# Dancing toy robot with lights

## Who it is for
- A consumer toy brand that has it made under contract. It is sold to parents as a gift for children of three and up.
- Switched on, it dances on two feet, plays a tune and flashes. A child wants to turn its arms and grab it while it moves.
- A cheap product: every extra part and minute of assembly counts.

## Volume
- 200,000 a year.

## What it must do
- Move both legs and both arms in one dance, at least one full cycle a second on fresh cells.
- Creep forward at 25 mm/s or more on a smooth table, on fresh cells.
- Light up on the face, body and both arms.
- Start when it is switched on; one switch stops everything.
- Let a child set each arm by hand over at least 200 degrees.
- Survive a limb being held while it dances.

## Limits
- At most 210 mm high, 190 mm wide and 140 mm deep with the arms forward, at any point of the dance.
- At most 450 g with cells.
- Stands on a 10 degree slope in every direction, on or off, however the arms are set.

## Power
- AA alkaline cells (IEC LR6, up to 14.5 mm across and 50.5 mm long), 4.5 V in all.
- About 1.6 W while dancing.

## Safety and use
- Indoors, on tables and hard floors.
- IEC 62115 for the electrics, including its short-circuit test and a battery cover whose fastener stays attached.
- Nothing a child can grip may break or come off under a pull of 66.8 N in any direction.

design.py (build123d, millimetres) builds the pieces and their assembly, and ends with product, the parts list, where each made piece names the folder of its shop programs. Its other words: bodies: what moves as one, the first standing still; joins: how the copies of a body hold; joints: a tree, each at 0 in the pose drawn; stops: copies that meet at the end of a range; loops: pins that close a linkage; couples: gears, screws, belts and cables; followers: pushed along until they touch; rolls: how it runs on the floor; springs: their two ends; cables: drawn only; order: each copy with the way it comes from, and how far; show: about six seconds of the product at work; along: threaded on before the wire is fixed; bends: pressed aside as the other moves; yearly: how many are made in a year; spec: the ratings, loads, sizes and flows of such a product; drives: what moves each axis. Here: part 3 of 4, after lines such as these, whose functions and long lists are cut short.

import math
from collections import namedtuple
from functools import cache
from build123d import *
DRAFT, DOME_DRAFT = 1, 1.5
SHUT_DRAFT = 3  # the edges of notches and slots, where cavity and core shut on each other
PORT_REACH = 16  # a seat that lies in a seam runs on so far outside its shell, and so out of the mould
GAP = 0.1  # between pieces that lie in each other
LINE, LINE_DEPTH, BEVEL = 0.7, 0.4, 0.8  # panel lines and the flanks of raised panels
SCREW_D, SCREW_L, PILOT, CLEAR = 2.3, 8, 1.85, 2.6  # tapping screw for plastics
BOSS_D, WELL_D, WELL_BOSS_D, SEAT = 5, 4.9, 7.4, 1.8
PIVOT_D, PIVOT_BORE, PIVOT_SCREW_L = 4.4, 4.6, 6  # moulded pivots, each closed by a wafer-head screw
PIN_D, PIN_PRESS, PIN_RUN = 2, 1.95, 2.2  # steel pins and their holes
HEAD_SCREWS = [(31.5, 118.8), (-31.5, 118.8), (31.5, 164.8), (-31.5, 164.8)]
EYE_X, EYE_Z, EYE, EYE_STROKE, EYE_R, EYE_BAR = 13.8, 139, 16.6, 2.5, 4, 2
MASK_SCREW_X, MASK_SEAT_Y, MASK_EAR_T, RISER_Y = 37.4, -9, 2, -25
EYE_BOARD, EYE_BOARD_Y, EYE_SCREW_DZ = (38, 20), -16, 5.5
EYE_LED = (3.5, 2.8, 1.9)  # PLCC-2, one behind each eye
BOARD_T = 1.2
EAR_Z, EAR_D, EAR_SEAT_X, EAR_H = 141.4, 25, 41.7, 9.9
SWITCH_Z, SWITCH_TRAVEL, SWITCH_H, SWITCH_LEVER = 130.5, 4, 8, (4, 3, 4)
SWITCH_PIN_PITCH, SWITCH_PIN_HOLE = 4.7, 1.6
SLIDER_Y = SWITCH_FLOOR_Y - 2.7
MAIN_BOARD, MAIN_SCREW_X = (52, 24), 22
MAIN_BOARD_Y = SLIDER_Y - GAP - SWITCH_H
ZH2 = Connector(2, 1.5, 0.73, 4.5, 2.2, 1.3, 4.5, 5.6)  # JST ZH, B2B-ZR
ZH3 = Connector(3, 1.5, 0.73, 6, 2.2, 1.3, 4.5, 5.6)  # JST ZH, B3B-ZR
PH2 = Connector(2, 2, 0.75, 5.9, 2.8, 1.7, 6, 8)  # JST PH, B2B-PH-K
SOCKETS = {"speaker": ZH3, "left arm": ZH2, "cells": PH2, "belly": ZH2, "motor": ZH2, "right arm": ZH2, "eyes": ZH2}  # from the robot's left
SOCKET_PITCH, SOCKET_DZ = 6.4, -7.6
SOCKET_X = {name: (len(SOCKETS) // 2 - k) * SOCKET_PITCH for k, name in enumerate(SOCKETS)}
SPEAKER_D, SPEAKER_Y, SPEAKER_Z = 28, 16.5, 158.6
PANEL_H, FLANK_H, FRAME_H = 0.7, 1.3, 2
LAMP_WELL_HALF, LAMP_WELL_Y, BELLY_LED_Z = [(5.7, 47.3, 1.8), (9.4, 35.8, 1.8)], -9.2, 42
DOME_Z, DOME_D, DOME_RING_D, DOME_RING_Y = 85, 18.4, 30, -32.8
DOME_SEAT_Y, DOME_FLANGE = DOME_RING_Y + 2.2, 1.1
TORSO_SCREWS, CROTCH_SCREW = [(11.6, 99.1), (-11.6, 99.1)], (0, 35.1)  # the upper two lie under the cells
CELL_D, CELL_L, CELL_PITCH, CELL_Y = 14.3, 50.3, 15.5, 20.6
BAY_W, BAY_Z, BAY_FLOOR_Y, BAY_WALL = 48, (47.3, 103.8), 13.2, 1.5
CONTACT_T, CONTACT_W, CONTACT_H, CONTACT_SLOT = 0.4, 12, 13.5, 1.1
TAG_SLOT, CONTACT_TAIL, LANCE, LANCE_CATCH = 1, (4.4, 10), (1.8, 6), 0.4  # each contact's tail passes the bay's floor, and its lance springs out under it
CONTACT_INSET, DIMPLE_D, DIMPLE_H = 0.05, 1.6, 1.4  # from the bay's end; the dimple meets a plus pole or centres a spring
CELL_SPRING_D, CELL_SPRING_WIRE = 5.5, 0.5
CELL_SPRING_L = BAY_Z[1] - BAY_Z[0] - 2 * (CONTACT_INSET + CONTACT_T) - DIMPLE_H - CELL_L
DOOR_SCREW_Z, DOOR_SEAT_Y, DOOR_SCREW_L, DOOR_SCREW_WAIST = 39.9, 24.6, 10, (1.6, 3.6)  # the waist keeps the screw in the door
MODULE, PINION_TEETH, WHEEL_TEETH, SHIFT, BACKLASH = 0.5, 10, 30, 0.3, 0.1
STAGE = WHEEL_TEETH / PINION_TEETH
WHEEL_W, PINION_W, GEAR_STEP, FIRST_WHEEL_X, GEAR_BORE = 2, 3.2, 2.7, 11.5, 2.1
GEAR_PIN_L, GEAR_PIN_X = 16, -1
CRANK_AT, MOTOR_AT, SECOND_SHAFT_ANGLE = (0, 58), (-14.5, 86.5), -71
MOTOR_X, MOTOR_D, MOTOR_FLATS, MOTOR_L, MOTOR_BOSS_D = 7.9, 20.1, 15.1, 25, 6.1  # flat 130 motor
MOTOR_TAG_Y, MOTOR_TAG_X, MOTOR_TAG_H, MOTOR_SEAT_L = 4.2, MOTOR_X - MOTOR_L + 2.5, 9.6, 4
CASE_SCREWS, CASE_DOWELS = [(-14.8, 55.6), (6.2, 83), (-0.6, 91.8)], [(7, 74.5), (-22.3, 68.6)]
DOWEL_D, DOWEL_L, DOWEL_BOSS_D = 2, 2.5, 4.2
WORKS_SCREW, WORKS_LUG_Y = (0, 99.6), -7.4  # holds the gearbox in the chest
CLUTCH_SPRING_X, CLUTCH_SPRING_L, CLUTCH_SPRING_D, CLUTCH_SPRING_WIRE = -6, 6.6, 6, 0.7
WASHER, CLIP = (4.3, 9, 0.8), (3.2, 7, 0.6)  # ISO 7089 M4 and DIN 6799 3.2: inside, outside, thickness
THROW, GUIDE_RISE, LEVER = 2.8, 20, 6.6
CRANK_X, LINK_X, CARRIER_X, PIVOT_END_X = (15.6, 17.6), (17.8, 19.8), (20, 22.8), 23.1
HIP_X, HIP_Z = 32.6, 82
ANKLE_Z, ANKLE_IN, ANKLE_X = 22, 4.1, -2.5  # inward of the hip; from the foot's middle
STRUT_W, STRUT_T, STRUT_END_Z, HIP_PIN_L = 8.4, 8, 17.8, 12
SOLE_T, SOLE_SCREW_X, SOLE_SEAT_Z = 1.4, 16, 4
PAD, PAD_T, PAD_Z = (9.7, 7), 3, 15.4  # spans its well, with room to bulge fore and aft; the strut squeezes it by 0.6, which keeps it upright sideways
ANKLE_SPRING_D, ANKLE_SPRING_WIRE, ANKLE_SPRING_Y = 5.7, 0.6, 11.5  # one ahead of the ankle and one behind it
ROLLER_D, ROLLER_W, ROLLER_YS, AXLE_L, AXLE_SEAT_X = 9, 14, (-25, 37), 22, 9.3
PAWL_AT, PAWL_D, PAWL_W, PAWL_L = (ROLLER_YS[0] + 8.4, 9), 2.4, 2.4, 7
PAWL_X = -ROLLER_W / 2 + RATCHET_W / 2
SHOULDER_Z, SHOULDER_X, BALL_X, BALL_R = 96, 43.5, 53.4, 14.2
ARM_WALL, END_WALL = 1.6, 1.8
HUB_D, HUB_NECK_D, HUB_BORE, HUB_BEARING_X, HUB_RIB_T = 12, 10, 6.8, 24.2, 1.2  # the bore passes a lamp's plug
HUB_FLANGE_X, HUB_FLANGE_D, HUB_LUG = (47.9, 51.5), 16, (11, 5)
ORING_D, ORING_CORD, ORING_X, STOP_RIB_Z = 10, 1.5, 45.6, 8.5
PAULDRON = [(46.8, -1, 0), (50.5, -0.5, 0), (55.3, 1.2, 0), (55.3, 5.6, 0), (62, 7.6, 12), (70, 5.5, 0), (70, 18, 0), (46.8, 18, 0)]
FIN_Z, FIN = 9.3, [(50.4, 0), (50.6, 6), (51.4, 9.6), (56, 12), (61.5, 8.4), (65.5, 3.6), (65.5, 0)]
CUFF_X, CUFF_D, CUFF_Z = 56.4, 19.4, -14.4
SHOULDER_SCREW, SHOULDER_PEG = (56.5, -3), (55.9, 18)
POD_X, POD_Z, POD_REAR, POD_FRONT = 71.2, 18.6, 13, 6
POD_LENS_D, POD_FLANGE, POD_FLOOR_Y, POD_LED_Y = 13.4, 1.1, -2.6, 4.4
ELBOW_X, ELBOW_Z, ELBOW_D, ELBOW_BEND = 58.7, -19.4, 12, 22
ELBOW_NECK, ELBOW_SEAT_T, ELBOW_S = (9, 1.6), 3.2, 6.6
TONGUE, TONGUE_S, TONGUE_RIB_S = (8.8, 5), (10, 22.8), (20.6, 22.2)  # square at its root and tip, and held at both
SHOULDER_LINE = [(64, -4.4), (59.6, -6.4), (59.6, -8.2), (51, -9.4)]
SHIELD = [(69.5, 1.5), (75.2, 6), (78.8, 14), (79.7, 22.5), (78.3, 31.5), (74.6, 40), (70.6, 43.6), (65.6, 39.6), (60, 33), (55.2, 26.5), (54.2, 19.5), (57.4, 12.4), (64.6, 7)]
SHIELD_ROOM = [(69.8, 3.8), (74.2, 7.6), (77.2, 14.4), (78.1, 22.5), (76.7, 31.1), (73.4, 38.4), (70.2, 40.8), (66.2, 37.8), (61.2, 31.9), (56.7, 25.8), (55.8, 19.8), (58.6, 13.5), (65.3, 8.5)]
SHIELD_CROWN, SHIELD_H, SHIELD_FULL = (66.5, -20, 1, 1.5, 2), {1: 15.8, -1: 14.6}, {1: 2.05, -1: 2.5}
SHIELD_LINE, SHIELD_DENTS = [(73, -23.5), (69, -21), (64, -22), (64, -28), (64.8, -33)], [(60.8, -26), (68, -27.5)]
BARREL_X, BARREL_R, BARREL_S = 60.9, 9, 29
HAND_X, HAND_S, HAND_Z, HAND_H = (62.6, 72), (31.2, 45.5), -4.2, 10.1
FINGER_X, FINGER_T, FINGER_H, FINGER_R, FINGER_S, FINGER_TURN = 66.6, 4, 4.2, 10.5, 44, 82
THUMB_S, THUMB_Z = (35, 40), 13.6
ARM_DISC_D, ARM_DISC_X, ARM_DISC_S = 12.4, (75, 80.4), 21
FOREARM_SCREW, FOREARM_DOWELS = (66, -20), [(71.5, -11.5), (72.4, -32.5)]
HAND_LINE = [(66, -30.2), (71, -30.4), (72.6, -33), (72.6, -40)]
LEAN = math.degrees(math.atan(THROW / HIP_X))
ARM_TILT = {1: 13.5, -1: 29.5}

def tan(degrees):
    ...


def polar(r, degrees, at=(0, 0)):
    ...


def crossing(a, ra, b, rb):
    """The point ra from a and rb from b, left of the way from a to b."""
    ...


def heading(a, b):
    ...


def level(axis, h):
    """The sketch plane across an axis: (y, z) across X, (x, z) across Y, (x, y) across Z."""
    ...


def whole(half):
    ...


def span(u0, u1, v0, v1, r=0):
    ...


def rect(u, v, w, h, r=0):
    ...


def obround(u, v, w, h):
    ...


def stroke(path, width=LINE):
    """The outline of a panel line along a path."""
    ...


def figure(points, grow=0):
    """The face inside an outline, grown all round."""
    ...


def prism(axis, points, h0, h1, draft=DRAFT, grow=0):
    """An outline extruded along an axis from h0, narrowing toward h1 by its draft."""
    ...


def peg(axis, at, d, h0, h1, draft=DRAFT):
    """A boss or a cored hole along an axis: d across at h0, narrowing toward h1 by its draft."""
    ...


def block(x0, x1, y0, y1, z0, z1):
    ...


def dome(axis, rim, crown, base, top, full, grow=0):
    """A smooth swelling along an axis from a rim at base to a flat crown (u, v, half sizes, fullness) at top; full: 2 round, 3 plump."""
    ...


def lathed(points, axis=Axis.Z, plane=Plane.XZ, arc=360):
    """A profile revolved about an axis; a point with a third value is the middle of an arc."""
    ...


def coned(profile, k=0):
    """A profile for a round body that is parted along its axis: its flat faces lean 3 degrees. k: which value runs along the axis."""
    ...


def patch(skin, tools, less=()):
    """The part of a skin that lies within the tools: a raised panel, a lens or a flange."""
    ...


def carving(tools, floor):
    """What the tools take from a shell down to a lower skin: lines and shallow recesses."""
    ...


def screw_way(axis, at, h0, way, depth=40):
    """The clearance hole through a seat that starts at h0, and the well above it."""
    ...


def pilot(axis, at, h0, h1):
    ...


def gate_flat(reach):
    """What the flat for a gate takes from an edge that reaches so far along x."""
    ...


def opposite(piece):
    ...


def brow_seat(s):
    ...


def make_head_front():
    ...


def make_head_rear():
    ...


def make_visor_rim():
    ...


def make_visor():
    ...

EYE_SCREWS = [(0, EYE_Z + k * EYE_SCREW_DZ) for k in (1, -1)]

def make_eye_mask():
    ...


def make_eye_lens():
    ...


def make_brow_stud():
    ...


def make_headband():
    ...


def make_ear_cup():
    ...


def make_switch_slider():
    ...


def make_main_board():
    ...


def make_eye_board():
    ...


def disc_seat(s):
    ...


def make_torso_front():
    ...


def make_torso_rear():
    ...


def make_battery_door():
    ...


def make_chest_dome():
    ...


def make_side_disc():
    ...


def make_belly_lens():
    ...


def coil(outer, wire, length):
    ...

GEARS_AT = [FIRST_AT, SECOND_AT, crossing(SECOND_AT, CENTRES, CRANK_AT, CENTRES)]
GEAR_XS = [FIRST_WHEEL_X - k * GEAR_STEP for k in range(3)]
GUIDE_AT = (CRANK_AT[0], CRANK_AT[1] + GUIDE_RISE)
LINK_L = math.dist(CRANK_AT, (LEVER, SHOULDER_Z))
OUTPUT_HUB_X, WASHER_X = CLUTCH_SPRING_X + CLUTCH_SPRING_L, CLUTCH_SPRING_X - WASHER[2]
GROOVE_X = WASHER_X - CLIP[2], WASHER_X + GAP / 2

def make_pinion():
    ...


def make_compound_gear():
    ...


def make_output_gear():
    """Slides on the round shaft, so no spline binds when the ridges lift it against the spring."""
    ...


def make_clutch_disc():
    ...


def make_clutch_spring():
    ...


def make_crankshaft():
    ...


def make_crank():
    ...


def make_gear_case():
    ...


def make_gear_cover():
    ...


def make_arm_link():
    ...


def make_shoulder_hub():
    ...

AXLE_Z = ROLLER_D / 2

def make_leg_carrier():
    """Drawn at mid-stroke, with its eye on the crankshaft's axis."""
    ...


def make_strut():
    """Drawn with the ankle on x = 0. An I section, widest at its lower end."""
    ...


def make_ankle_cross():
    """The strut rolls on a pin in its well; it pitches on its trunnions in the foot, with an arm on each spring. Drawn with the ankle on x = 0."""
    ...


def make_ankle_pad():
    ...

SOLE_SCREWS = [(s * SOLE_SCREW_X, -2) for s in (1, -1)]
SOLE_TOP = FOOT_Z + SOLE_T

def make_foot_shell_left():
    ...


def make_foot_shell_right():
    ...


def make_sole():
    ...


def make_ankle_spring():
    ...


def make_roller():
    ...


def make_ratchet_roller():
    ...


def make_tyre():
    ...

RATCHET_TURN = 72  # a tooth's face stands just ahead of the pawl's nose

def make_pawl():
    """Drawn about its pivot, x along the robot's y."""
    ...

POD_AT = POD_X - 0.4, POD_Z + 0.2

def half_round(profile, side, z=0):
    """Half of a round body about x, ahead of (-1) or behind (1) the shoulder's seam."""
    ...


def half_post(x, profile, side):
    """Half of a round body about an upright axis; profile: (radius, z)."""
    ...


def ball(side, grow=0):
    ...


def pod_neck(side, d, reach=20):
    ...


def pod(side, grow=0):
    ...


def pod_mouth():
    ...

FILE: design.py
def shoulder_room(side):
    with BuildPart() as room:
        add(ball(side, -ARM_WALL))
        add(half_round([(52.1, 0), (52.1, 6), (52.8, 8.5), (55.8, 10.1), (60.3, 7.1), (63, 3.8), (63, 0)], side, FIN_Z))
        add(half_post(CUFF_X, [(0, -6), (CUFF_D / 2 - ARM_WALL, -6), (CUFF_D / 2 - ARM_WALL, CUFF_Z + END_WALL), (0, CUFF_Z + END_WALL)], side))
        add(pod_neck(side, 6.4, 20 if side > 0 else 16.4))
        add(pod(1, -ARM_WALL) if side > 0 else peg("Y", POD_AT, POD_LENS_D + 2.6, 0, POD_FLOOR_Y + 1.3, 0))
    return room.part


def square(x, size, r):
    return rect(x, 0, size, size, r)


def square_seat(x, size, r):
    """The seat of a square bar that lies in a seam. Its sides lean, and hold the bar where its corners begin."""
    w = size / 2
    wide, narrow = w + (w - r) * tan(SHUT_DRAFT), w - r * tan(SHUT_DRAFT)
    return [(x + wide, 0, 0), (x + narrow, w, r), (x - narrow, w, r), (x - wide, 0, 0), (x - narrow, -w, r), (x + narrow, -w, r)]


def shoulder_ports(side):
    """The seats of the hub and of the elbow's square neck."""
    hub = [(SHOULDER_X - PORT_REACH, 0), (SHOULDER_X - PORT_REACH, HUB_D / 2 + 0.2), (HUB_FLANGE_X[0], HUB_D / 2 + 0.2), (HUB_FLANGE_X[0], 0)]
    return [half_round(hub, side), prism("Z", square_seat(ELBOW_X, *ELBOW_NECK), CUFF_Z - PORT_REACH, CUFF_Z + ELBOW_SEAT_T + 0.6, 0, GAP)]


def shoulder_half(side, keep):
    rings = [(SHOULDER_X, 0), (SHOULDER_X, 10.8), (SHOULDER_X + 0.4, 11.2), (SHOULDER_X + 1.1, 11.2), (SHOULDER_X + 1.1, 12), (SHOULDER_X + 3, 12.2), (SHOULDER_X + 3, 0)]
    cuff = [(0, -6), (CUFF_D / 2, -6), (CUFF_D / 2, CUFF_Z + 2), (CUFF_D / 2 - 0.5, CUFF_Z + 0.6, 0), (CUFF_D / 2 - 2, CUFF_Z), (0, CUFF_Z)]
    stop = prism("Y", span(HUB_FLANGE_X[0] - 1, HUB_FLANGE_X[1] + 0.3, STOP_RIB_Z, STOP_RIB_Z + 2), 0, side * 14, -DRAFT)
    seat = prism("Y", rect(ELBOW_X, CUFF_Z + ELBOW_SEAT_T / 2, ELBOW_NECK[0] + 5, ELBOW_SEAT_T), 0, side * 14, -0.6)
    with BuildPart() as lamp:
        add(pod(side))
        if side < 0:  # the rim rises toward the pod's tip
            split(bisect_by=Plane((POD_X, -POD_FRONT, POD_Z), z_dir=(0.16, 1, 0.18)), keep=Keep.TOP)
    with BuildPart() as room:
        add(shoulder_room(side))
        add([stop, seat, peg("Y", SHOULDER_PEG, DOWEL_BOSS_D, 0, side * 9, -DRAFT), *keep], mode=Mode.SUBTRACT)
    with BuildPart() as half:
        add(ball(side))
        if side > 0:
            add(carving(prism("Y", stroke(SHOULDER_LINE), 3, 16, 0), ball(1, -LINE_DEPTH)), mode=Mode.SUBTRACT)
        add(patch(ball(side, PANEL_H), prism("Y", PAULDRON, 0, side * 16)))
        add(half_round(FIN, side, FIN_Z))
        add([half_round(rings, side), half_round([(60, 0), (60, 4.2), (BALL_X + BALL_R, 4.2), (BALL_X + BALL_R + 0.3, 3.8), (BALL_X + BALL_R + 0.3, 0)], side)])
        add(half_post(CUFF_X, cuff, side))
        add(pod_neck(side, 10.4))
        add(lamp.part)
        add(room.part, mode=Mode.SUBTRACT)
        add(shoulder_ports(side), mode=Mode.SUBTRACT)
    return half.part


@cache
def make_shoulder_front_left():
    with BuildPart() as front:
        add(shoulder_half(-1, [peg("Y", SHOULDER_SCREW, BOSS_D, 0, -16, -DRAFT)]))
        add([pod_mouth(), peg("Y", POD_AT, POD_LENS_D + 2 * GAP, 0, POD_FLOOR_Y - 0.5, 0)], mode=Mode.SUBTRACT)
        add([pilot("Y", SHOULDER_SCREW, 0, -11), peg("Y", SHOULDER_PEG, DOWEL_D + 0.15, 0, -3, 0)], mode=Mode.SUBTRACT)
    return front.part


@cache
def make_shoulder_rear_left():
    ribs = [prism("Y", rect(POD_AT[0] + k * 5.6, POD_AT[1], 7.4, 1.1), 0.05, POD_REAR, -DRAFT) for k in (1, -1)]  # hold the lens down and seat the LED
    with BuildPart() as rear:
        add(shoulder_half(1, [peg("Y", SHOULDER_SCREW, WELL_BOSS_D, 0, 16, -DRAFT), *ribs]))
        add(peg("Y", POD_AT, 6, POD_LED_Y, -1, -DRAFT), mode=Mode.SUBTRACT)
        add(peg("Y", SHOULDER_PEG, DOWEL_D, 0, -DOWEL_L, 3))
        add(screw_way("Y", SHOULDER_SCREW, 0, 1), mode=Mode.SUBTRACT)
    return rear.part


def make_shoulder_front_right():
    return opposite(make_shoulder_front_left())


def make_shoulder_rear_right():
    return opposite(make_shoulder_rear_left())


def make_pod_lens():
    r, rim = POD_LENS_D / 2, -POD_FLOOR_Y
    with BuildPart() as lens:
        add(lathed([(r + POD_FLANGE, 0), (r + POD_FLANGE, 1.2), (r, 1.2), (r - 0.05, rim + 0.3), (r - 2.8, rim + 2.7, 0), (0.6, rim + 3.55), (0, rim + 3.55), (0, rim + 2.25), (0.5, rim + 2.25), (r - 3.5, rim + 1.6, 0), (r - 1.35, rim - 0.3), (r - 1.25, 0)]))
        add(gate_flat(r + POD_FLANGE), mode=Mode.SUBTRACT)
    return lens.part


def elbow_core():
    return peg("Z", (0, 0), 5, -3.2, 20, -0.6)


def tongue(section, x, start, grow=0):
    """The elbow's tongue or its seat in the forearm: it tapers from the end wall to a rib beside the screw."""
    root, tip = TONGUE
    with BuildPart() as bar:
        loft([level("Y", -s) * figure(section(x, size, size / 4), grow) for s, size in ((start, root), (TONGUE_S[0], root), (TONGUE_S[1], tip))], ruled=True)
    return bar.part

def make_elbow():
    """Drawn about the elbow's centre: the upper arm rises along z, the forearm's tongue leaves forward and down."""
    r, cuff, wall = ELBOW_D / 2, CUFF_Z - ELBOW_Z, ELBOW_S + END_WALL + 3 * GAP
    flange, lug = cuff + ELBOW_SEAT_T + GAP, TONGUE[0] / 2 + 1.2
    with BuildPart() as lower:
        add([lathed([(0, 0), (r - 0.5, 0), (r - 0.5, 0.4 - ELBOW_S), (0.5, GAP - ELBOW_S), (0, GAP - ELBOW_S)], Axis.Y, Plane.XY), tongue(square, 0, ELBOW_S - 1)])
        add(block(-2, 2, -wall, -wall - 1.6, -lug, lug))  # lies behind the end wall
        add([prism("X", obround(-ELBOW_S - 6, 0, 11, 2.4), k * r, k * 1.2) for k in (1, -1)], mode=Mode.SUBTRACT)
    with BuildPart() as elbow:
        add(lathed([(0, -r), (*polar(r, -45), 0), (r, 0), (r, cuff - 0.25), (0, cuff)]))
        add(prism("Z", square(0, *ELBOW_NECK), cuff - 1, flange + 0.8, 0))
        add(lathed([(0, flange - 0.15), (r - 0.4, flange + 0.1), (r - 0.4, flange + 1.4), (0, flange + 1.65)]))
        add(Rot(ELBOW_BEND, 0, 0) * lower.part)
        add(elbow_core(), mode=Mode.SUBTRACT)
    return elbow.part


@cache
def shield(side, grow=0):
    """side: 1 the top, -1 the underside."""
    return dome("Z", [(x, -s) for x, s in SHIELD], SHIELD_CROWN, 0, side * SHIELD_H[side], SHIELD_FULL[side], grow)


def shield_room(side):
    return dome("Z", [(x, -s) for x, s in SHIELD_ROOM], SHIELD_CROWN, 0, side * (SHIELD_H[side] - ARM_WALL), SHIELD_FULL[side])


def half_barrel(profile, side):
    """Half of a round body about the forearm's axis; profile: (radius, reach)."""
    return Pos(BARREL_X, 0, 0) * Rot(0, 90 + 90 * side, 0) * lathed([(p[0], -p[1], *p[2:]) for p in coned(profile, 1)], Axis.Y, Plane.XY, 180)


def forearm_room(side):
    r = BARREL_R - ARM_WALL
    with BuildPart() as room:
        add(shield_room(side))
        add(half_barrel([(0, ELBOW_S + END_WALL), (r, ELBOW_S + END_WALL), (r, BARREL_S - END_WALL - 0.8), (r - 0.8, BARREL_S - END_WALL), (0, BARREL_S - END_WALL)], side))
    return room.part


def forearm_ports(side):
    """The seats of the elbow's tongue and the disc."""
    start, end, r = ARM_DISC_X[0] - 1, ARM_DISC_X[1] + PORT_REACH, ARM_DISC_D / 2 + GAP
    return [tongue(square_seat, ELBOW_X, ELBOW_S - PORT_REACH, GAP), Pos(0, -ARM_DISC_S, 0) * Rot(90, 0, 0) * half_round([(start, 0), (start, r), (end, r), (end, 0)], side)]


def fist_port(side):
    return prism("Z", span(FINGER_X - FINGER_T / 2 - 0.3, FINGER_X + FINGER_T / 2 + 0.3, -HAND_S[1] - 2, 2 - THUMB_S[0]), 0, HAND_Z + side * (2 * FINGER_H + 0.25))


@cache
def hand(side):
    """Its front leans more than its sides, since cavity and core shut on each other there, in the fist's slot."""
    z = HAND_Z + side * HAND_H
    draft, lean = abs(z) * tan(DRAFT), abs(z) * (tan(SHUT_DRAFT) - tan(DRAFT))
    with BuildPart() as half:
        loft([level("Z", 0) * figure(span(*HAND_X, -HAND_S[1], -HAND_S[0], 2.6)), level("Z", z) * figure(span(*HAND_X, lean - HAND_S[1], -HAND_S[0], 2.6), -draft)], ruled=True)
        fillet(half.faces().sort_by(Axis.Z)[-1 if side > 0 else 0].edges(), 2.1)
    return half.part


def forearm_half(side, keep):
    r = BARREL_R
    seats = [prism("Z", rect(ARM_DISC_X[0] + 3.1, -ARM_DISC_S, 6, ARM_DISC_D + 5), 0, side * 15, -0.6), prism("Z", rect(ARM_DISC_X[0] - 2.1, -ARM_DISC_S, 1.1, 6), 0, side * 15, -0.6)]
    seats.append(prism("Z", span(BARREL_X - r, FOREARM_SCREW[0], -TONGUE_RIB_S[1], -TONGUE_RIB_S[0]), 0, side * 15, -0.6))
    with BuildPart() as room:
        add(forearm_room(side))
        add([*seats, *keep], mode=Mode.SUBTRACT)
    with BuildPart() as half:
        add(shield(side))
        if side > 0:
            marks = [stroke(SHIELD_LINE), stroke(HAND_LINE), *[obround(*at, 2.2, 3.6) for at in SHIELD_DENTS]]
            add(carving([prism("Z", mark, 3, 17, 0) for mark in marks], shield(1, -LINE_DEPTH)), mode=Mode.SUBTRACT)
        add(half_barrel([(0, ELBOW_S), (r - 1, ELBOW_S), (r - 0.25, ELBOW_S + 1.4, 0), (r, ELBOW_S + 3.4), (r, BARREL_S - 2.4), (r - 0.7, BARREL_S - 0.7, 0), (r - 2.4, BARREL_S), (0, BARREL_S)], side))
        add(hand(side))
        add(room.part, mode=Mode.SUBTRACT)
        add([*forearm_ports(side), fist_port(side)], mode=Mode.SUBTRACT)
    return half.part


def thumb_port():
    return prism("Z", span(FINGER_X - FINGER_T / 2, FINGER_X + FINGER_T / 2, -THUMB_S[1], -THUMB_S[0]), 2, 16, 0.6, 0.22)


@cache
def make_forearm_top_left():
    with BuildPart() as top:
        add(forearm_half(1, [peg("Z", FOREARM_SCREW, BOSS_D, 0, 16, -DRAFT), *[peg("Z", at, DOWEL_BOSS_D, 0, 16, -0.6) for at in FOREARM_DOWELS]]))
        add(thumb_port(), mode=Mode.SUBTRACT)
        add([pilot("Z", FOREARM_SCREW, 0, 12.8), *[peg("Z", at, DOWEL_D + 0.15, 0, 7.5, 0.6) for at in FOREARM_DOWELS]], mode=Mode.SUBTRACT)
    return top.part


@cache
def make_forearm_bottom_left():
    with BuildPart() as bottom:
        add(forearm_half(-1, [peg("Z", FOREARM_SCREW, WELL_BOSS_D, 0, -16, -DRAFT), *[peg("Z", at, DOWEL_D + 1, 0, -16, -0.6) for at in FOREARM_DOWELS]]))
        add(screw_way("Z", FOREARM_SCREW, 0, -1), mode=Mode.SUBTRACT)
        add([peg("Z", at, DOWEL_D, 0, DOWEL_L, 3) for at in FOREARM_DOWELS])
    return bottom.part


def make_forearm_top_right():
    return opposite(make_forearm_top_left())


def make_forearm_bottom_right():
    return opposite(make_forearm_bottom_left())


def finger_path():
    """The fingers' middle line from above: out of the hand, round the knuckles, and on to their tips."""
    centre = FINGER_X - FINGER_R, -FINGER_S
    knuckle = polar(FINGER_R, -FINGER_TURN, centre)
    return centre, knuckle, polar(4.6, -FINGER_TURN - 90, knuckle)


@cache
def make_fist_left():
    t, (centre, knuckle, tip) = FINGER_T / 2, finger_path()
    ridge = [(t - 0.9 if k % 2 == 0 else t, FINGER_H * (k // 2 - 2) + dz) for k, dzs in enumerate([(0,), (0.9, FINGER_H - 0.6), (0,), (0.6, FINGER_H - 0.6), (0,), (0.6, FINGER_H - 0.6), (0,), (0.6, FINGER_H - 0.9), (0,)]) for dz in dzs]
    section = [(u, v, 0) for u, v in [*ridge, (0, 2 * FINGER_H + 0.1), (-t, 2 * FINGER_H - 0.3), (-t, 0.3 - 2 * FINGER_H), (0, -2 * FINGER_H - 0.1)]]
    root = Plane((FINGER_X, -FINGER_S, HAND_Z), x_dir=(1, 0, 0), z_dir=(0, -1, 0)) * figure(section)
    thumb = [(-THUMB_S[0], 0, 0), (-THUMB_S[0], THUMB_Z, 2.6), (-THUMB_S[1], THUMB_Z, 1.2), (-THUMB_S[1], 0, 0)]
    with BuildPart() as fist:
        extrude(root, FINGER_S - THUMB_S[0] + 1.5, (0, 1, 0))
        revolve(root, Axis((*centre, 0), (0, 0, -1)), FINGER_TURN)
        extrude(root.rotate(Axis((*centre, 0), (0, 0, -1)), FINGER_TURN), math.dist(knuckle, tip), Vector(*tip) - Vector(*knuckle))
        add(block(tip[0] - 2, tip[0] + 2, -70, -40, HAND_Z - FINGER_H, HAND_Z - 3 * FINGER_H), mode=Mode.SUBTRACT)  # the little finger is shorter
        add(prism("X", thumb, FINGER_X - t + 0.05, FINGER_X + t - 0.05, 0))
    return fist.part


def make_fist_right():
    return opposite(make_fist_left())


def make_arm_disc():
    r, h = ARM_DISC_D / 2, ARM_DISC_X[1] - ARM_DISC_X[0]
    with BuildPart() as disc:
        add(lathed([(r + 1.1, -1.2), (r + 1.1, 0), (r, 0), (r - 0.1, h - 1), (r - 0.9, h - 0.3), (3.4, h), (3, h - 0.4), (0, h - 0.4), (0, h - 2), (r - 1.7, h - 2), (r - 1.5, -1.2)]))
    return disc.part


# ---------------------------------------------------------------- bought parts
def make_screw(length=SCREW_L, head_d=4.4, head_h=1.9):
    r, crown = head_d / 2, 0.45 * head_h
    with BuildPart() as screw:
        add(lathed([(0, head_h), (r - 0.75, head_h), (r - 0.25, head_h - 0.4 * crown, 0), (r, head_h - crown), (r, 0), (SCREW_D / 2, 0), (SCREW_D / 2, 1.84 - length), (0.25, -length), (0, -length)]))
        with BuildSketch(Plane.XY.offset(head_h)):  # cross recess
            Rectangle(2.4, 0.55)
            Rectangle(0.55, 2.4)
        extrude(amount=-head_h / 2, mode=Mode.SUBTRACT)
    return screw.part


def make_pivot_screw():
    return make_screw(PIVOT_SCREW_L, 6, 1)


def make_door_screw():
    waist_d, waist_l = DOOR_SCREW_WAIST
    with BuildPart() as screw:
        add(make_screw(DOOR_SCREW_L))
        add(lathed([(waist_d / 2, 0), (SCREW_D, 0), (SCREW_D, -waist_l), (waist_d / 2, -waist_l)]), mode=Mode.SUBTRACT)
    return screw.part


def make_pin(length=HIP_PIN_L):
    with BuildPart() as pin:
        Cylinder(PIN_D / 2, length, align=(Align.CENTER, Align.CENTER, Align.MIN))
        chamfer(pin.edges().filter_by(GeomType.CIRCLE), 0.2)
    return pin.part


def make_washer():
    with BuildPart() as washer:
        with BuildSketch():
            Circle(WASHER[1] / 2)
            Circle(WASHER[0] / 2, mode=Mode.SUBTRACT)
        extrude(amount=WASHER[2])
    return washer.part


def make_clip():
    with BuildPart() as clip:
        with BuildSketch():
            Circle(CLIP[1] / 2)
            Circle(CLIP[0] / 2, mode=Mode.SUBTRACT)
            Rectangle(CLIP[1], CLIP[0] - 0.5, align=(Align.MIN, Align.CENTER), mode=Mode.SUBTRACT)
        extrude(amount=CLIP[2])
    return clip.part


def make_o_ring():
    with BuildPart() as ring:
        Torus((ORING_D + ORING_CORD) / 2, ORING_CORD / 2)
    return ring.part


def make_cell():
    r = CELL_D / 2
    with BuildPart() as cell:
        add(lathed([(0, 0), (r - 0.4, 0), (r, 0.5), (r, CELL_L - 1.7), (r - 0.4, CELL_L - 1.2), (2.55, CELL_L - 1.2), (2.55, CELL_L), (0, CELL_L)]))
    return cell.part


DIMPLE_Y, TAG_HOLE_Y = CELL_Y - BAY_FLOOR_Y - GAP / 2, 1.1 - CONTACT_TAIL[1]


def contact_plate(wide, dimples):
    """A cell contact, standing on y = 0 with its face toward z."""
    w, (tail_w, tail_l), (lance_w, lance_l) = wide / 2, CONTACT_TAIL, LANCE
    tip, rise = -BAY_WALL - 1.5 * GAP, TAG_SLOT - CONTACT_INSET + LANCE_CATCH
    lance = [(tip - lance_l, 0, 0), (tip, rise - CONTACT_T, 0), (tip, rise, 0), (tip - lance_l, CONTACT_T, 0)]
    upper, lower = [peg("Z", (0, 0), DIMPLE_D + 2 * DIMPLE_H, z, z + DIMPLE_H, 45) for z in (CONTACT_T, 0)]
    with BuildPart() as plate:
        extrude(figure(whole([(w, CONTACT_H, 2), (w, 0, 1), (tail_w / 2, 0, 0.4), (tail_w / 2, -tail_l, 1)])), CONTACT_T, (0, 0, 1))
        with Locations([(x, DIMPLE_Y) for x in dimples]):
            add(upper)
            add(lower, mode=Mode.SUBTRACT)
        add([block(-lance_w / 2 - GAP, lance_w / 2 + GAP, tip - lance_l, tip + GAP, 0, CONTACT_T), peg("Z", (0, TAG_HOLE_Y), 1.2, 0, CONTACT_T, 0)], mode=Mode.SUBTRACT)
        add(prism("X", lance, -lance_w / 2, lance_w / 2, 0))
    return plate.part


def make_link_contact():
    return contact_plate(CELL_PITCH + CONTACT_W, (-CELL_PITCH / 2, CELL_PITCH / 2))


def make_end_contact():
    return contact_plate(CONTACT_W, (0,))


def make_cell_spring():
    return coil(CELL_SPRING_D, CELL_SPRING_WIRE, CELL_SPRING_L)  # comes clinched to its plate


LED_LEADS, LED_PITCH = 4, 2.5


def make_led():
    with BuildPart() as led:
        add(lathed([(0, 0), (2.9, 0), (2.9, 1), (2.5, 1), (2.5, 6.1), (*polar(2.5, 45, (0, 6.1)), 0), (0, 8.6)]))
        with GridLocations(LED_PITCH, 0, 2, 1):
            Box(0.5, 0.5, LED_LEADS, align=(Align.CENTER, Align.CENTER, Align.MAX))
    return led.part


def make_eye_led():
    with BuildPart() as led:
        Box(*EYE_LED, align=(Align.CENTER, Align.CENTER, Align.MIN))
    return led.part


def make_motor():
    with BuildPart() as motor:
        for less, z, length in ((0, 0, MOTOR_L - 5), (1, 5 - MOTOR_L, 5)):  # the can, then its plastic end cap
            with BuildSketch(Plane.XY.offset(z)):
                Circle((MOTOR_D - less) / 2)
                Rectangle(MOTOR_D + 1, MOTOR_FLATS - less, mode=Mode.INTERSECT)
            extrude(amount=-length)
        fillet(motor.faces().sort_by(Axis.Z)[-1].edges(), 0.9)
        add([peg("Z", (0, 0), MOTOR_BOSS_D, 0, 1.6, 0), peg("Z", (0, 0), MOTOR_BOSS_D, -MOTOR_L, -MOTOR_L - 1.5, 0)])  # bearings
        Cylinder(PIN_D / 2 + 0.02, 5.2, mode=Mode.SUBTRACT)
        with Locations([(k * MOTOR_TAG_Y, MOTOR_TAG_H, MOTOR_TAG_X - MOTOR_X) for k in (1, -1)]):
            Box(0.4, 3, 2, align=(Align.CENTER, Align.MAX, Align.CENTER))  # tags
    return motor.part


def make_motor_shaft():
    with BuildPart() as shaft:
        add(peg("Z", (0, 0), PIN_D, -2.5, 9, 0))
        chamfer(shaft.edges().group_by(Axis.Z)[-1], 0.2)
    return shaft.part


def make_speaker():
    r = SPEAKER_D / 2
    with BuildPart() as speaker:
        add(lathed([(r, 0), (r - 2, 0), (r - 2, -0.4), (r - 4.8, -0.4), (4.9, -1.8), (2.5, -0.9, 0), (0, -0.6), (0, -5), (6.75, -5), (6.75, -3.1), (11.4, -3.1), (11.7, -1.1), (r, -1.1)]))
        with Locations((0, -8.9, -3.1)):
            Box(5.1, 3.6, 0.8, align=(Align.CENTER, Align.CENTER, Align.MAX))  # solder pads
    return speaker.part


def make_switch_body():
    with BuildPart() as body:
        with Locations((0, 0, SWITCH_H / 2)):
            Box(12.3, 6.5, SWITCH_H)
            with Locations((0, 0, 0.4)):
                Box(12.7, 6.9, SWITCH_H - 0.8)  # steel frame
        with Locations((0, 0, SWITCH_H)):
            Box(SWITCH_LEVER[0] + SWITCH_TRAVEL + GAP, SWITCH_LEVER[1] + 0.2, 2, mode=Mode.SUBTRACT)
        with Locations((0, 0, -1.2)), GridLocations(SWITCH_PIN_PITCH, 0, 3, 1):
            Box(1.2, 0.4, 4)
    return body.part


def make_switch_lever():
    with BuildPart() as lever:
        with Locations((-SWITCH_TRAVEL / 2, 0, SWITCH_H - 0.95)):
            Box(*SWITCH_LEVER[:2], SWITCH_LEVER[2] + 0.95, align=(Align.CENTER, Align.CENTER, Align.MIN))
    return lever.part


def socket_mouth(kind, less=0):
    w = kind.width / 2 - 0.5 - less
    return block(-w, w, 0.6 + less - kind.below, kind.above - 0.5 - less, 1.4, kind.height)


def make_socket(kind):
    w = kind.width / 2
    with BuildPart() as socket:
        add(block(-w, w, -kind.below, kind.above, 0, kind.height))
        add([socket_mouth(kind), block(-0.5, 0.5, 0, kind.above, 2, kind.height)], mode=Mode.SUBTRACT)  # with its keyway
        with GridLocations(kind.pitch, 0, kind.poles, 1):
            Cylinder(0.25, 2.7, align=(Align.CENTER, Align.CENTER, Align.MAX))
    return socket.part


def make_plug(kind):
    w, above = kind.width / 2, kind.above - GAP
    with BuildPart() as plug:
        add([socket_mouth(kind, 0.02), block(-0.45, 0.45, 0, above, 2.4, kind.height), block(-w, w, GAP - kind.below, above, kind.height, kind.plugged)])
    return plug.part


# ---------------------------------------------------------------- places; s is 1 on the robot's left and -1 on its right
SIDES, SIDE_NAME = (1, -1), {1: "left", -1: "right"}
BODY = Pos(0, 0, HIP_Z) * Rot(0, -LEAN, 0) * Pos(0, 0, -HIP_Z)
FORWARD, BACKWARD, UPSIDE_DOWN = Rot(90, 0, 0), Rot(-90, 0, 0), Rot(180, 0, 0)  # where a piece's z points
TURNED = {1: Rot(0, 0, 0), -1: Rot(0, 0, 180)}
OUTWARD = {1: Rot(0, 90, 0), -1: Rot(0, -90, 0)}
ACROSS = Plane.YZ.location  # z along the shafts


def shaft(at, x=0, turn=0):
    return BODY * Pos(x, *at) * ACROSS * Rot(0, 0, turn)


def meshed(wheel_at, wheel_turn, at):
    """The turn at which a pinion's gap meets its wheel's tooth."""
    way = heading(wheel_at, at)
    return way + 180 + 180 / PINION_TEETH - (wheel_turn - way) * STAGE


GEAR_TURNS = [meshed(CRANK_AT, 0, GEARS_AT[2])]
for wheel_at, pinion_at in zip(GEARS_AT[::-1], [GEARS_AT[1], GEARS_AT[0], MOTOR_AT]):
    GEAR_TURNS.insert(0, meshed(wheel_at, GEAR_TURNS[0], pinion_at))

CRANK_PIN = {s: (CRANK_AT[0], CRANK_AT[1] - s * THROW) for s in SIDES}
LEVER_PIN = {s: crossing((0, SHOULDER_Z), LEVER, CRANK_PIN[s], LINK_L) for s in SIDES}
LEVER_TURN = {s: heading((0, SHOULDER_Z), LEVER_PIN[s]) for s in SIDES}
STOP_TURN = math.degrees(math.acos((STOP_RIB_Z - 0.1) / math.hypot(HUB_LUG[0], HUB_LUG[1] / 2)) + math.atan2(HUB_LUG[1] / 2, HUB_LUG[0]))
CRANK = {1: shaft(CRANK_AT), -1: shaft(CRANK_AT) * UPSIDE_DOWN}
CARRIER = {s: BODY * Pos(0, 0, -s * THROW) * TURNED[s] for s in SIDES}
HUB = {s: BODY * Pos(0, 0, SHOULDER_Z) * Rot(LEVER_TURN[s], 0, 0) * Rot(0, 90 - 90 * s, 0) for s in SIDES}
SHOULDER = {s: BODY * Pos(0, 0, SHOULDER_Z) * Rot(-ARM_TILT[s], 0, 0) for s in SIDES}
FOREARM = {s: SHOULDER[s] * Pos(0, 0, ELBOW_Z) * Rot(ELBOW_BEND, 0, 0) for s in SIDES}
POD_AXIS = {s: SHOULDER[s] * Pos(s * POD_AT[0], 0, POD_AT[1]) * FORWARD for s in SIDES}
STRUT = {s: Pos(s * (math.hypot(HIP_X, THROW) - ANKLE_IN), 0, 0) * TURNED[s] for s in SIDES}
SOLE = {s: Pos(STRUT[s].position.X - s * ANKLE_X, 0, 0) for s in SIDES}
AXLE = {(s, k): SOLE[s] * Pos(0, y, AXLE_Z) * ACROSS for s in SIDES for k, y in enumerate(ROLLER_YS)}
PAWL = {s: SOLE[s] * Pos(PAWL_X, *PAWL_AT) * ACROSS for s in SIDES}
MOTOR = shaft(MOTOR_AT, MOTOR_X)
SOCKET = {name: BODY * Pos(x, MAIN_BOARD_Y - BOARD_T, SWITCH_Z + SOCKET_DZ) * FORWARD for name, x in SOCKET_X.items()}
ALIKE = [name for name, kind in SOCKETS.items() if kind == ZH2]  # each has the rail on pin 1 and a low-side switch on pin 2
SWITCH = BODY * Pos(0, MAIN_BOARD_Y, SWITCH_Z) * BACKWARD
SPEAKER = BODY * Pos(0, SPEAKER_Y, SPEAKER_Z) * BACKWARD * Rot(0, 0, 180)
BELLY_LED = BODY * Pos(0, LAMP_WELL_Y + 1.4 + 1, BELLY_LED_Z) * FORWARD
BAY_END = {1: BAY_Z[1] - CONTACT_INSET - CONTACT_T, -1: BAY_Z[0] + CONTACT_INSET + CONTACT_T}  # the contacts' faces
CELLS = [(CELL_PITCH, 1), (0, -1), (-CELL_PITCH, 1)]  # x, and 1 where plus is at the top


def contact(x, end):
    return BODY * Pos(x, BAY_FLOOR_Y + GAP / 2, BAY_END[end] + end * CONTACT_T) * Rot(0, 90 + 90 * end, 0)


def in_bay(x, up, along):
    return BODY * Pos(x, CELL_Y, BAY_END[-up] + up * along) * Rot(90 - 90 * up, 0, 0)


def point(place, x=0, y=0, z=0):
    return [round(v, 3) for v in (place * Pos(x, y, z)).position]


def way(place, x, y, z):
    return [round(v, 5) for v in (place * Pos(x, y, z)).position - place.position]


if __name__ == "__main__":
    screw, pivot_screw, led, eye_led, hip_pin = make_screw(), make_pivot_screw(), make_led(), make_eye_led(), make_pin()
    gear_pin, axle, cell, o_ring = make_pin(GEAR_PIN_L), make_pin(AXLE_L), make_cell(), make_o_ring()
    brow_stud, ear_cup, side_disc, socket, plug = make_brow_stud(), make_ear_cup(), make_side_disc(), make_socket(ZH2), make_plug(ZH2)
    link_contact, end_contact, cell_spring = make_link_contact(), make_end_contact(), make_cell_spring()
    compound_gear, crank, arm_link, hub = make_compound_gear(), make_crank(), make_arm_link(), make_shoulder_hub()
    carrier, strut, sole = make_leg_carrier(), make_strut(), make_sole()
    cross, pad, ankle_spring = make_ankle_cross(), make_ankle_pad(), make_ankle_spring()
    roller, ratchet_roller, tyre, pawl = make_roller(), make_ratchet_roller(), make_tyre(), make_pawl()
    pod_lens, elbow, arm_disc = make_pod_lens(), make_elbow(), make_arm_disc()
    assembly = Compound(
        children=[
            BODY * make_torso_front(),  # Torso front-1
            BODY * make_torso_rear(),  # Torso rear-1
            BODY * make_battery_door(),  # Battery door-1
            BODY * Pos(0, DOME_SEAT_Y + 0.03, DOME_Z) * FORWARD * make_chest_dome(),  # Chest dome-1
            *[BODY * disc_seat(s)[0] * side_disc for s in SIDES],  # Side disc
            BODY * make_belly_lens(),  # Belly lens-1
            BELLY_LED * led,  # Belly LED-1
            *[contact(-end * CELL_PITCH / 2, end) * link_contact for end in (1, -1)],  # Link contact
            *[contact(end * CELL_PITCH, end) * end_contact for end in (1, -1)],  # End contact
            *[in_bay(x, up, 0) * cell_spring for x, up in CELLS],  # Cell spring
            *[in_bay(x, up, CELL_SPRING_L) * cell for x, up in CELLS],  # AA cell
            *[BODY * Pos(x, SEAT, z) * BACKWARD * screw for x, z in (*TORSO_SCREWS, CROTCH_SCREW)],  # Torso screw
            BODY * Pos(0, DOOR_SEAT_Y + 1.6, DOOR_SCREW_Z) * BACKWARD * make_door_screw(),  # Door screw-1
            BODY * make_head_front(),  # Head front-1
            BODY * make_head_rear(),  # Head rear-1
            BODY * make_visor_rim(),  # Visor rim-1
            BODY * make_visor(),  # Visor-1
            BODY * make_eye_mask(),  # Eye mask-1
            BODY * make_eye_lens(),  # Eye lens-1
            BODY * Pos(0, EYE_BOARD_Y + BOARD_T, EYE_Z) * FORWARD * make_eye_board(),  # Eye board-1
            *[BODY * Pos(s * EYE_X, EYE_BOARD_Y, EYE_Z) * FORWARD * eye_led for s in SIDES],  # Eye LED
            *[BODY * brow_seat(s)[0] * brow_stud for s in SIDES],  # Brow stud
            BODY * make_headband(),  # Headband-1
            *[BODY * TURNED[s] * Pos(EAR_SEAT_X + GAP, 0, EAR_Z) * ACROSS * ear_cup for s in SIDES],  # Ear cup
            SPEAKER * make_speaker(),  # Speaker-1
            BODY * Pos(0, MAIN_BOARD_Y, SWITCH_Z) * FORWARD * make_main_board(),  # Main board-1
            *[SOCKET[name] * socket for name in ALIKE],  # Socket
            *[SOCKET[name] * plug for name in ALIKE],  # Plug
            SOCKET["cells"] * make_socket(PH2),  # Supply socket-1
            SOCKET["cells"] * make_plug(PH2),  # Supply plug-1
            SOCKET["speaker"] * make_socket(ZH3),  # Speaker socket-1
            SOCKET["speaker"] * make_plug(ZH3),  # Speaker plug-1
            SWITCH * make_switch_body(),  # Switch body-1
            SWITCH * make_switch_lever(),  # Switch lever-1
            BODY * Pos(-SWITCH_TRAVEL / 2, SLIDER_Y, SWITCH_Z) * BACKWARD * make_switch_slider(),  # Switch slider-1
            *[BODY * Pos(x, SEAT, z) * BACKWARD * screw for x, z in HEAD_SCREWS],  # Head screw
            *[BODY * Pos(s * MASK_SCREW_X, MASK_SEAT_Y + MASK_EAR_T, EYE_Z) * BACKWARD * screw for s in SIDES],  # Mask screw
            *[BODY * Pos(x, EYE_BOARD_Y + BOARD_T, z) * BACKWARD * screw for x, z in EYE_SCREWS],  # Eye board screw
            *[BODY * Pos(s * MAIN_SCREW_X, MAIN_BOARD_Y - BOARD_T, SWITCH_Z) * FORWARD * screw for s in SIDES],  # Main board screw
            BODY * make_gear_case(),  # Gear case-1
            BODY * make_gear_cover(),  # Gear cover-1
            *[shaft(at, SEAT) * screw for at in CASE_SCREWS],  # Case screw
            BODY * Pos(WORKS_SCREW[0], WORKS_LUG_Y + SEAT, WORKS_SCREW[1]) * BACKWARD * screw,  # Works screw-1
            MOTOR * make_motor(),  # Motor-1
            MOTOR * make_motor_shaft(),  # Motor shaft-1
            shaft(MOTOR_AT, FIRST_WHEEL_X + WHEEL_W - PINION_W, GEAR_TURNS[0]) * make_pinion(),  # Pinion-1
            *[shaft(at, GEAR_PIN_X) * gear_pin for at in GEARS_AT],  # Gear pin
            *[shaft(at, x, turn) * compound_gear for at, x, turn in zip(GEARS_AT, GEAR_XS, GEAR_TURNS[1:])],  # Compound gear
            CRANK[1] * make_crankshaft(),  # Crankshaft-1
            CRANK[1] * make_output_gear(),  # Output gear-1
            CRANK[1] * make_clutch_disc(),  # Clutch disc-1
            shaft(CRANK_AT, CLUTCH_SPRING_X) * make_clutch_spring(),  # Clutch spring-1
            shaft(CRANK_AT, WASHER_X) * make_washer(),  # Clutch washer-1
            shaft(CRANK_AT, GROOVE_X[0]) * make_clip(),  # Clutch clip-1
            *[CRANK[s] * crank for s in SIDES],  # Crank
            *[shaft(CRANK_PIN[s], min(s * x for x in LINK_X), heading(CRANK_PIN[s], LEVER_PIN[s])) * arm_link for s in SIDES],  # Arm link
            *[CARRIER[s] * carrier for s in SIDES],  # Leg carrier
            *[CRANK[s] * Pos(0, -THROW, PIVOT_END_X) * pivot_screw for s in SIDES],  # Crank screw
            *[BODY * Pos(s * PIVOT_END_X, *GUIDE_AT) * OUTWARD[s] * pivot_screw for s in SIDES],  # Guide screw
            *[CARRIER[s] * Pos(HIP_X, HIP_PIN_L / 2, HIP_Z) * FORWARD * hip_pin for s in SIDES],  # Hip pin
            *[STRUT[s] * strut for s in SIDES],  # Strut
            SOLE[1] * make_foot_shell_left(),  # Foot shell left-1
            SOLE[-1] * make_foot_shell_right(),  # Foot shell right-1
            *[SOLE[s] * sole for s in SIDES],  # Sole
            *[STRUT[s] * cross for s in SIDES],  # Ankle cross
            *[STRUT[s] * Pos(0, 0, PAD_Z) * pad for s in SIDES],  # Ankle pad
            *[STRUT[s] * Pos(0, HIP_PIN_L / 2, ANKLE_Z) * FORWARD * hip_pin for s in SIDES],  # Ankle pin
            *[SOLE[s] * Pos(0, k * ANKLE_SPRING_Y, SOLE_TOP) * ankle_spring for s in SIDES for k in (-1, 1)],  # Ankle spring
            *[SOLE[s] * Pos(x, y, SOLE_SEAT_Z) * UPSIDE_DOWN * screw for s in SIDES for x, y in SOLE_SCREWS],  # Sole screw
            *[AXLE[s, 0] * Rot(0, 0, RATCHET_TURN) * ratchet_roller for s in SIDES],  # Ratchet roller
            *[AXLE[s, 0] * tyre for s in SIDES],  # Tyre
            *[AXLE[s, 1] * roller for s in SIDES],  # Roller
            *[AXLE[s, k] * Pos(0, 0, -AXLE_L / 2) * axle for k in (0, 1) for s in SIDES],  # Axle
            *[PAWL[s] * pawl for s in SIDES],  # Pawl
            *[HUB[s] * hub for s in SIDES],  # Shoulder hub
            *[HUB[s] * Pos(LINK_X[0] - 0.3, LEVER, 0) * OUTWARD[-1] * pivot_screw for s in SIDES],  # Lever screw
            *[HUB[s] * Pos(ORING_X, 0, 0) * ACROSS * o_ring for s in SIDES],  # Friction ring
            SHOULDER[1] * make_shoulder_front_left(),  # Shoulder front left-1
            SHOULDER[1] * make_shoulder_rear_left(),  # Shoulder rear left-1
            SHOULDER[-1] * make_shoulder_front_right(),  # Shoulder front right-1
            SHOULDER[-1] * make_shoulder_rear_right(),  # Shoulder rear right-1
            *[SHOULDER[s] * Pos(s * SHOULDER_SCREW[0], SEAT, SHOULDER_SCREW[1]) * BACKWARD * screw for s in SIDES],  # Shoulder screw
            *[POD_AXIS[s] * pod_lens for s in SIDES],  # Pod lens

            *[POD_AXIS[s] * Pos(0, 0, -POD_LED_Y) * led for s in SIDES],  # Pod LED
            *[SHOULDER[s] * Pos(s * ELBOW_X, 0, ELBOW_Z) * elbow for s in SIDES],  # Elbow
            FOREARM[1] * make_forearm_top_left(),  # Forearm top left-1
            FOREARM[1] * make_forearm_bottom_left(),  # Forearm bottom left-1
            FOREARM[-1] * make_forearm_top_right(),  # Forearm top right-1
            FOREARM[-1] * make_forearm_bottom_right(),  # Forearm bottom right-1
            FOREARM[1] * make_fist_left(),  # Fist left-1
            FOREARM[-1] * make_fist_right(),  # Fist right-1
            *[FOREARM[s] * Pos(s * ARM_DISC_X[0], -ARM_DISC_S, 0) * OUTWARD[s] * arm_disc for s in SIDES],  # Arm disc
            *[FOREARM[s] * Pos(s * FOREARM_SCREW[0], FOREARM_SCREW[1], -SEAT) * UPSIDE_DOWN * screw for s in SIDES],  # Forearm screw
        ]
    )


# ---------------------------------------------------------------- product
WHITE, BLUE, BLACK, NATURAL, SMOKED = "#e6e3d6 plastic", "#5f6fba plastic", "#17181d plastic", "#f2f1ec plastic", "#14141c clear"
MADE = {
    ("ABS", WHITE): ["Torso front", "Torso rear", "Battery door", "Head front", "Head rear", "Switch slider", "Gear case", "Gear cover"],
    ("ABS", BLACK): ["Side disc", "Eye mask", "Brow stud", "Headband", "Ear cup", "Fist left", "Fist right", "Arm disc"],
    ("ABS", BLUE): ["Sole", "Elbow", *[f"{piece} {side}" for piece in ("Foot shell", "Shoulder front", "Shoulder rear", "Forearm top", "Forearm bottom") for side in SIDE_NAME.values()]],
    ("acetal (POM)", "#2b2c6e plastic"): ["Strut"],
    ("ABS", "#dc8496 plastic"): ["Visor rim"],
    ("PC", SMOKED): ["Visor"],
    ("PC", "#4a1512 clear"): ["Belly lens", "Pod lens"],
    ("PC", BLACK): ["Chest dome"],
    ("PC", "#6db4ff plastic"): ["Eye lens"],
    ("acetal (POM)", NATURAL): ["Pinion", "Compound gear", "Output gear", "Clutch disc", "Crank", "Arm link", "Shoulder hub", "Leg carrier", "Ankle cross", "Roller", "Ratchet roller", "Pawl"],
    ("TPE", "black rubber"): ["Tyre"],
    ("rubber NR", "black rubber"): ["Ankle pad"],
    ("stainless steel 304", "steel"): ["Clutch spring", "Ankle spring"],
    ("cold-heading steel C10C", "zinc steel"): ["Crankshaft"],
    ("FR4", "green"): ["Main board", "Eye board"],
}
MOTOR_UNIT, SWITCH_UNIT = "flat brushed DC motor 130, 6 V, 9100 rpm, 1 mN m at 0.25 A, knurled shaft", "slide switch SPDT, 12.7 x 6.9, 4 mm travel, lever 4"
PIVOT_SCREW = {"bought": "wafer-head tapping screw 2.3 x 6, head 6 x 1", "material": "steel", "finish": "zinc steel", "grams": 0.4, "threads": [{"male": True, "d": SCREW_D, "pitch": -1, "from": [0, 0, 0], "to": [0, 0, -PIVOT_SCREW_L]}]}
CONTACT_SET = {"bought": "AA cell contact set, nickel-plated spring steel 0.4, with lanced tails and clinched springs, free length 7", "material": "spring steel", "finish": "nickel"}
KNURLED_PIN = {"bought": f"knurled pin {PIN_D} x {HIP_PIN_L}, one end knurled to 2.15", "material": "steel", "finish": "zinc steel", "grams": 0.3}
LAMP = {"bought": "colour-changing LED 5 mm with built-in driver, 4.5 V 20 mA", "material": "epoxy", "finish": "#ff6a2a plastic", "grams": 0.3}
PIECES = {
    **{name: {"folder": name.lower().replace(" ", "_"), "material": material, "finish": finish} for (material, finish), names in MADE.items() for name in names},
    **{f"{what} screw": {"bought": f"TAPPING {SCREW_D}x{SCREW_L}"} for what in ("Torso", "Head", "Mask", "Eye board", "Main board", "Case", "Works", "Sole", "Shoulder", "Forearm")},
    **{f"{what} screw": PIVOT_SCREW for what in ("Crank", "Guide", "Lever")},
    "Gear pin": {"bought": f"ISO2338 {PIN_D}x{GEAR_PIN_L}"},
    "Hip pin": KNURLED_PIN,
    "Ankle pin": KNURLED_PIN,
    "Door screw": {"bought": f"captive tapping screw {SCREW_D} x {DOOR_SCREW_L}, waisted under the head", "material": "steel", "finish": "zinc steel", "grams": 0.4, "threads": [{"male": True, "d": SCREW_D, "pitch": -1, "from": [0, 0, -DOOR_SCREW_WAIST[1]], "to": [0, 0, -DOOR_SCREW_L]}]},
    "Clutch washer": {"bought": "ISO7089 M4"},
    "Clutch clip": {"bought": f"DIN6799 {CLIP[0]}"},
    "Link contact": {**CONTACT_SET, "grams": 1.3},
    "End contact": {**CONTACT_SET, "grams": 0.6},
    "Cell spring": {**CONTACT_SET, "grams": 0.15},
    "Axle": {"bought": f"knurled pin {PIN_D} x {AXLE_L}, middle knurled to 2.15", "material": "steel", "finish": "zinc steel", "grams": 0.54},
    "AA cell": {"bought": "CELL AA"},
    "Friction ring": {"bought": f"ORING {ORING_D}x{ORING_CORD}", "material": "rubber NBR"},
    "Belly LED": LAMP,
    "Pod LED": LAMP,
    "Eye LED": {"bought": "white LED PLCC-2, 3.5 x 2.8 x 1.9, 15 mA", "material": "epoxy", "finish": "#fff4d6 plastic", "grams": 0.03},
    "Motor": {"bought": MOTOR_UNIT, "material": "steel", "finish": "zinc steel", "grams": 16.6},
    "Motor shaft": {"bought": MOTOR_UNIT, "material": "steel", "finish": "steel", "grams": 0.27},
    "Speaker": {"bought": "round mylar speaker, 28 mm, 16 ohm, 0.5 W", "material": "zinc steel", "finish": "zinc steel", "grams": 5.5},
    "Switch body": {"bought": SWITCH_UNIT, "material": "zinc steel", "finish": "zinc steel", "grams": 1.54},
    **{name: {"bought": "connector JST ZH, 2 poles, 1 A: header B2B-ZR with plug ZHR-2", "material": "PA6", "finish": NATURAL, "grams": 0.06} for name in ("Socket", "Plug")},
    **{name: {"bought": "connector JST PH, 2 poles, 2 A: header B2B-PH-K with plug PHR-2", "material": "PA6", "finish": NATURAL, "grams": 0.12} for name in ("Supply socket", "Supply plug")},
    **{name: {"bought": "connector JST ZH, 3 poles, 1 A: header B3B-ZR with plug ZHR-3", "material": "PA6", "finish": NATURAL, "grams": 0.08} for name in ("Speaker socket", "Speaker plug")},
    "Switch lever": {"bought": SWITCH_UNIT, "material": "pom", "finish": "black plastic", "grams": 0.3},
}

COPY = {1: 1, -1: 2}  # the left copy comes first
SIDEWAYS, UPRIGHT = way(BODY, 1, 0, 0), way(BODY, 0, 0, 1)
BEHIND, AHEAD, ABOVE, BELOW = [0, 1, 0], [0, -1, 0], [0, 0, 1], [0, 0, -1]
GEARS = ["first gear", "second gear", "third gear"]


def copies(name, count):
    return [f"{name}-{k + 1}" for k in range(count)]


def of_side(s, *names):
    """The copies on one side; a name with {} is a handed piece."""
    return [f"{name.format(SIDE_NAME[s])}-1" if "{}" in name else f"{name}-{COPY[s]}" for name in names]


def hinge(name, on, at, axis=SIDEWAYS, moves=None, **more):
    return {"name": name, "type": "hinge", "on": on, "moves": moves or name, "at": at, "axis": axis, **more}


def put(names, source=None, travel=30, **more):
    step = {"put": [names] if isinstance(names, str) else names, **more}
    return {**step, "from": source, "travel": travel} if source else step


BODIES = {
    "torso": ["Torso front-1"],
    "rotor": ["Motor shaft-1", "Pinion-1"],
    **{gear: [copy] for gear, copy in zip(GEARS, copies("Compound gear", 3))},
    # The output gear is loose on the shaft and turns with it through the clutch, until that slips
    "crank": ["Crankshaft-1", "Output gear-1", "Clutch disc-1", "Clutch spring-1", "Clutch washer-1", "Clutch clip-1", *copies("Crank", 2), *copies("Crank screw", 2)],
    "switch": ["Switch lever-1", "Switch slider-1"],
}
JOINS = [
    *[[inlay, "Torso front-1", "glue"] for inlay in ("Chest dome-1", *copies("Side disc", 2), "Belly lens-1", "Belly LED-1")],
    *[[stud, "Head front-1", "glue"] for stud in copies("Brow stud", 2)],
    ["Eye lens-1", "Eye mask-1", "glue"],
    *[[lamp, "Eye board-1", "solder"] for lamp in copies("Eye LED", 2)],
    ["Speaker-1", "Head rear-1", "glue"],
    *[[plate, "Torso rear-1", "snap"] for plate in (*copies("Link contact", 2), *copies("End contact", 2))],
    *[[part, "Main board-1", "solder"] for part in ("Switch body-1", "Supply socket-1", "Speaker socket-1", *copies("Socket", len(ALIKE)))],
    ["Pinion-1", "Motor shaft-1", "press"],  # every pressed round shaft and pin has a knurl, which is drawn plain
    ["Clutch disc-1", "Crankshaft-1", "press"],
    *[[crank, "Crankshaft-1", "press"] for crank in copies("Crank", 2)],
]
JOINTS = [
    hinge("crank", "torso", point(CRANK[1])),
    *[hinge(gear, "torso", point(shaft(at, x))) for gear, at, x in zip(GEARS, GEARS_AT, GEAR_XS)],
    hinge("rotor", "torso", point(MOTOR)),
    {"name": "switch", "type": "slide", "on": "torso", "moves": "switch", "at": point(SWITCH, 0, 0, SWITCH_H), "axis": SIDEWAYS, "range": [0, SWITCH_TRAVEL], "holds_by": ["Switch lever-1", "Switch body-1"]},
]
STOPS = [{"joint": "switch", "at": at, "between": ["Switch lever-1", "Switch body-1"]} for at in (0, SWITCH_TRAVEL)]
TRAIN = list(zip(["crank", *GEARS[::-1], "rotor"], ["Output gear-1", *copies("Compound gear", 3)[::-1], "Pinion-1"]))
COUPLES = [{"follows": fast, "drive": slow, "ratio": -STAGE, "between": [pinion, wheel]} for (slow, wheel), (fast, pinion) in zip(TRAIN, TRAIN[1:])]
SPRINGS = [{"copy": "Clutch spring-1", "from": ["crank", point(shaft(CRANK_AT, CLUTCH_SPRING_X))], "to": ["crank", point(shaft(CRANK_AT, OUTPUT_HUB_X))]}]
LOOPS, FOLLOWERS, BENDS, WHEELS = [], [], [], []
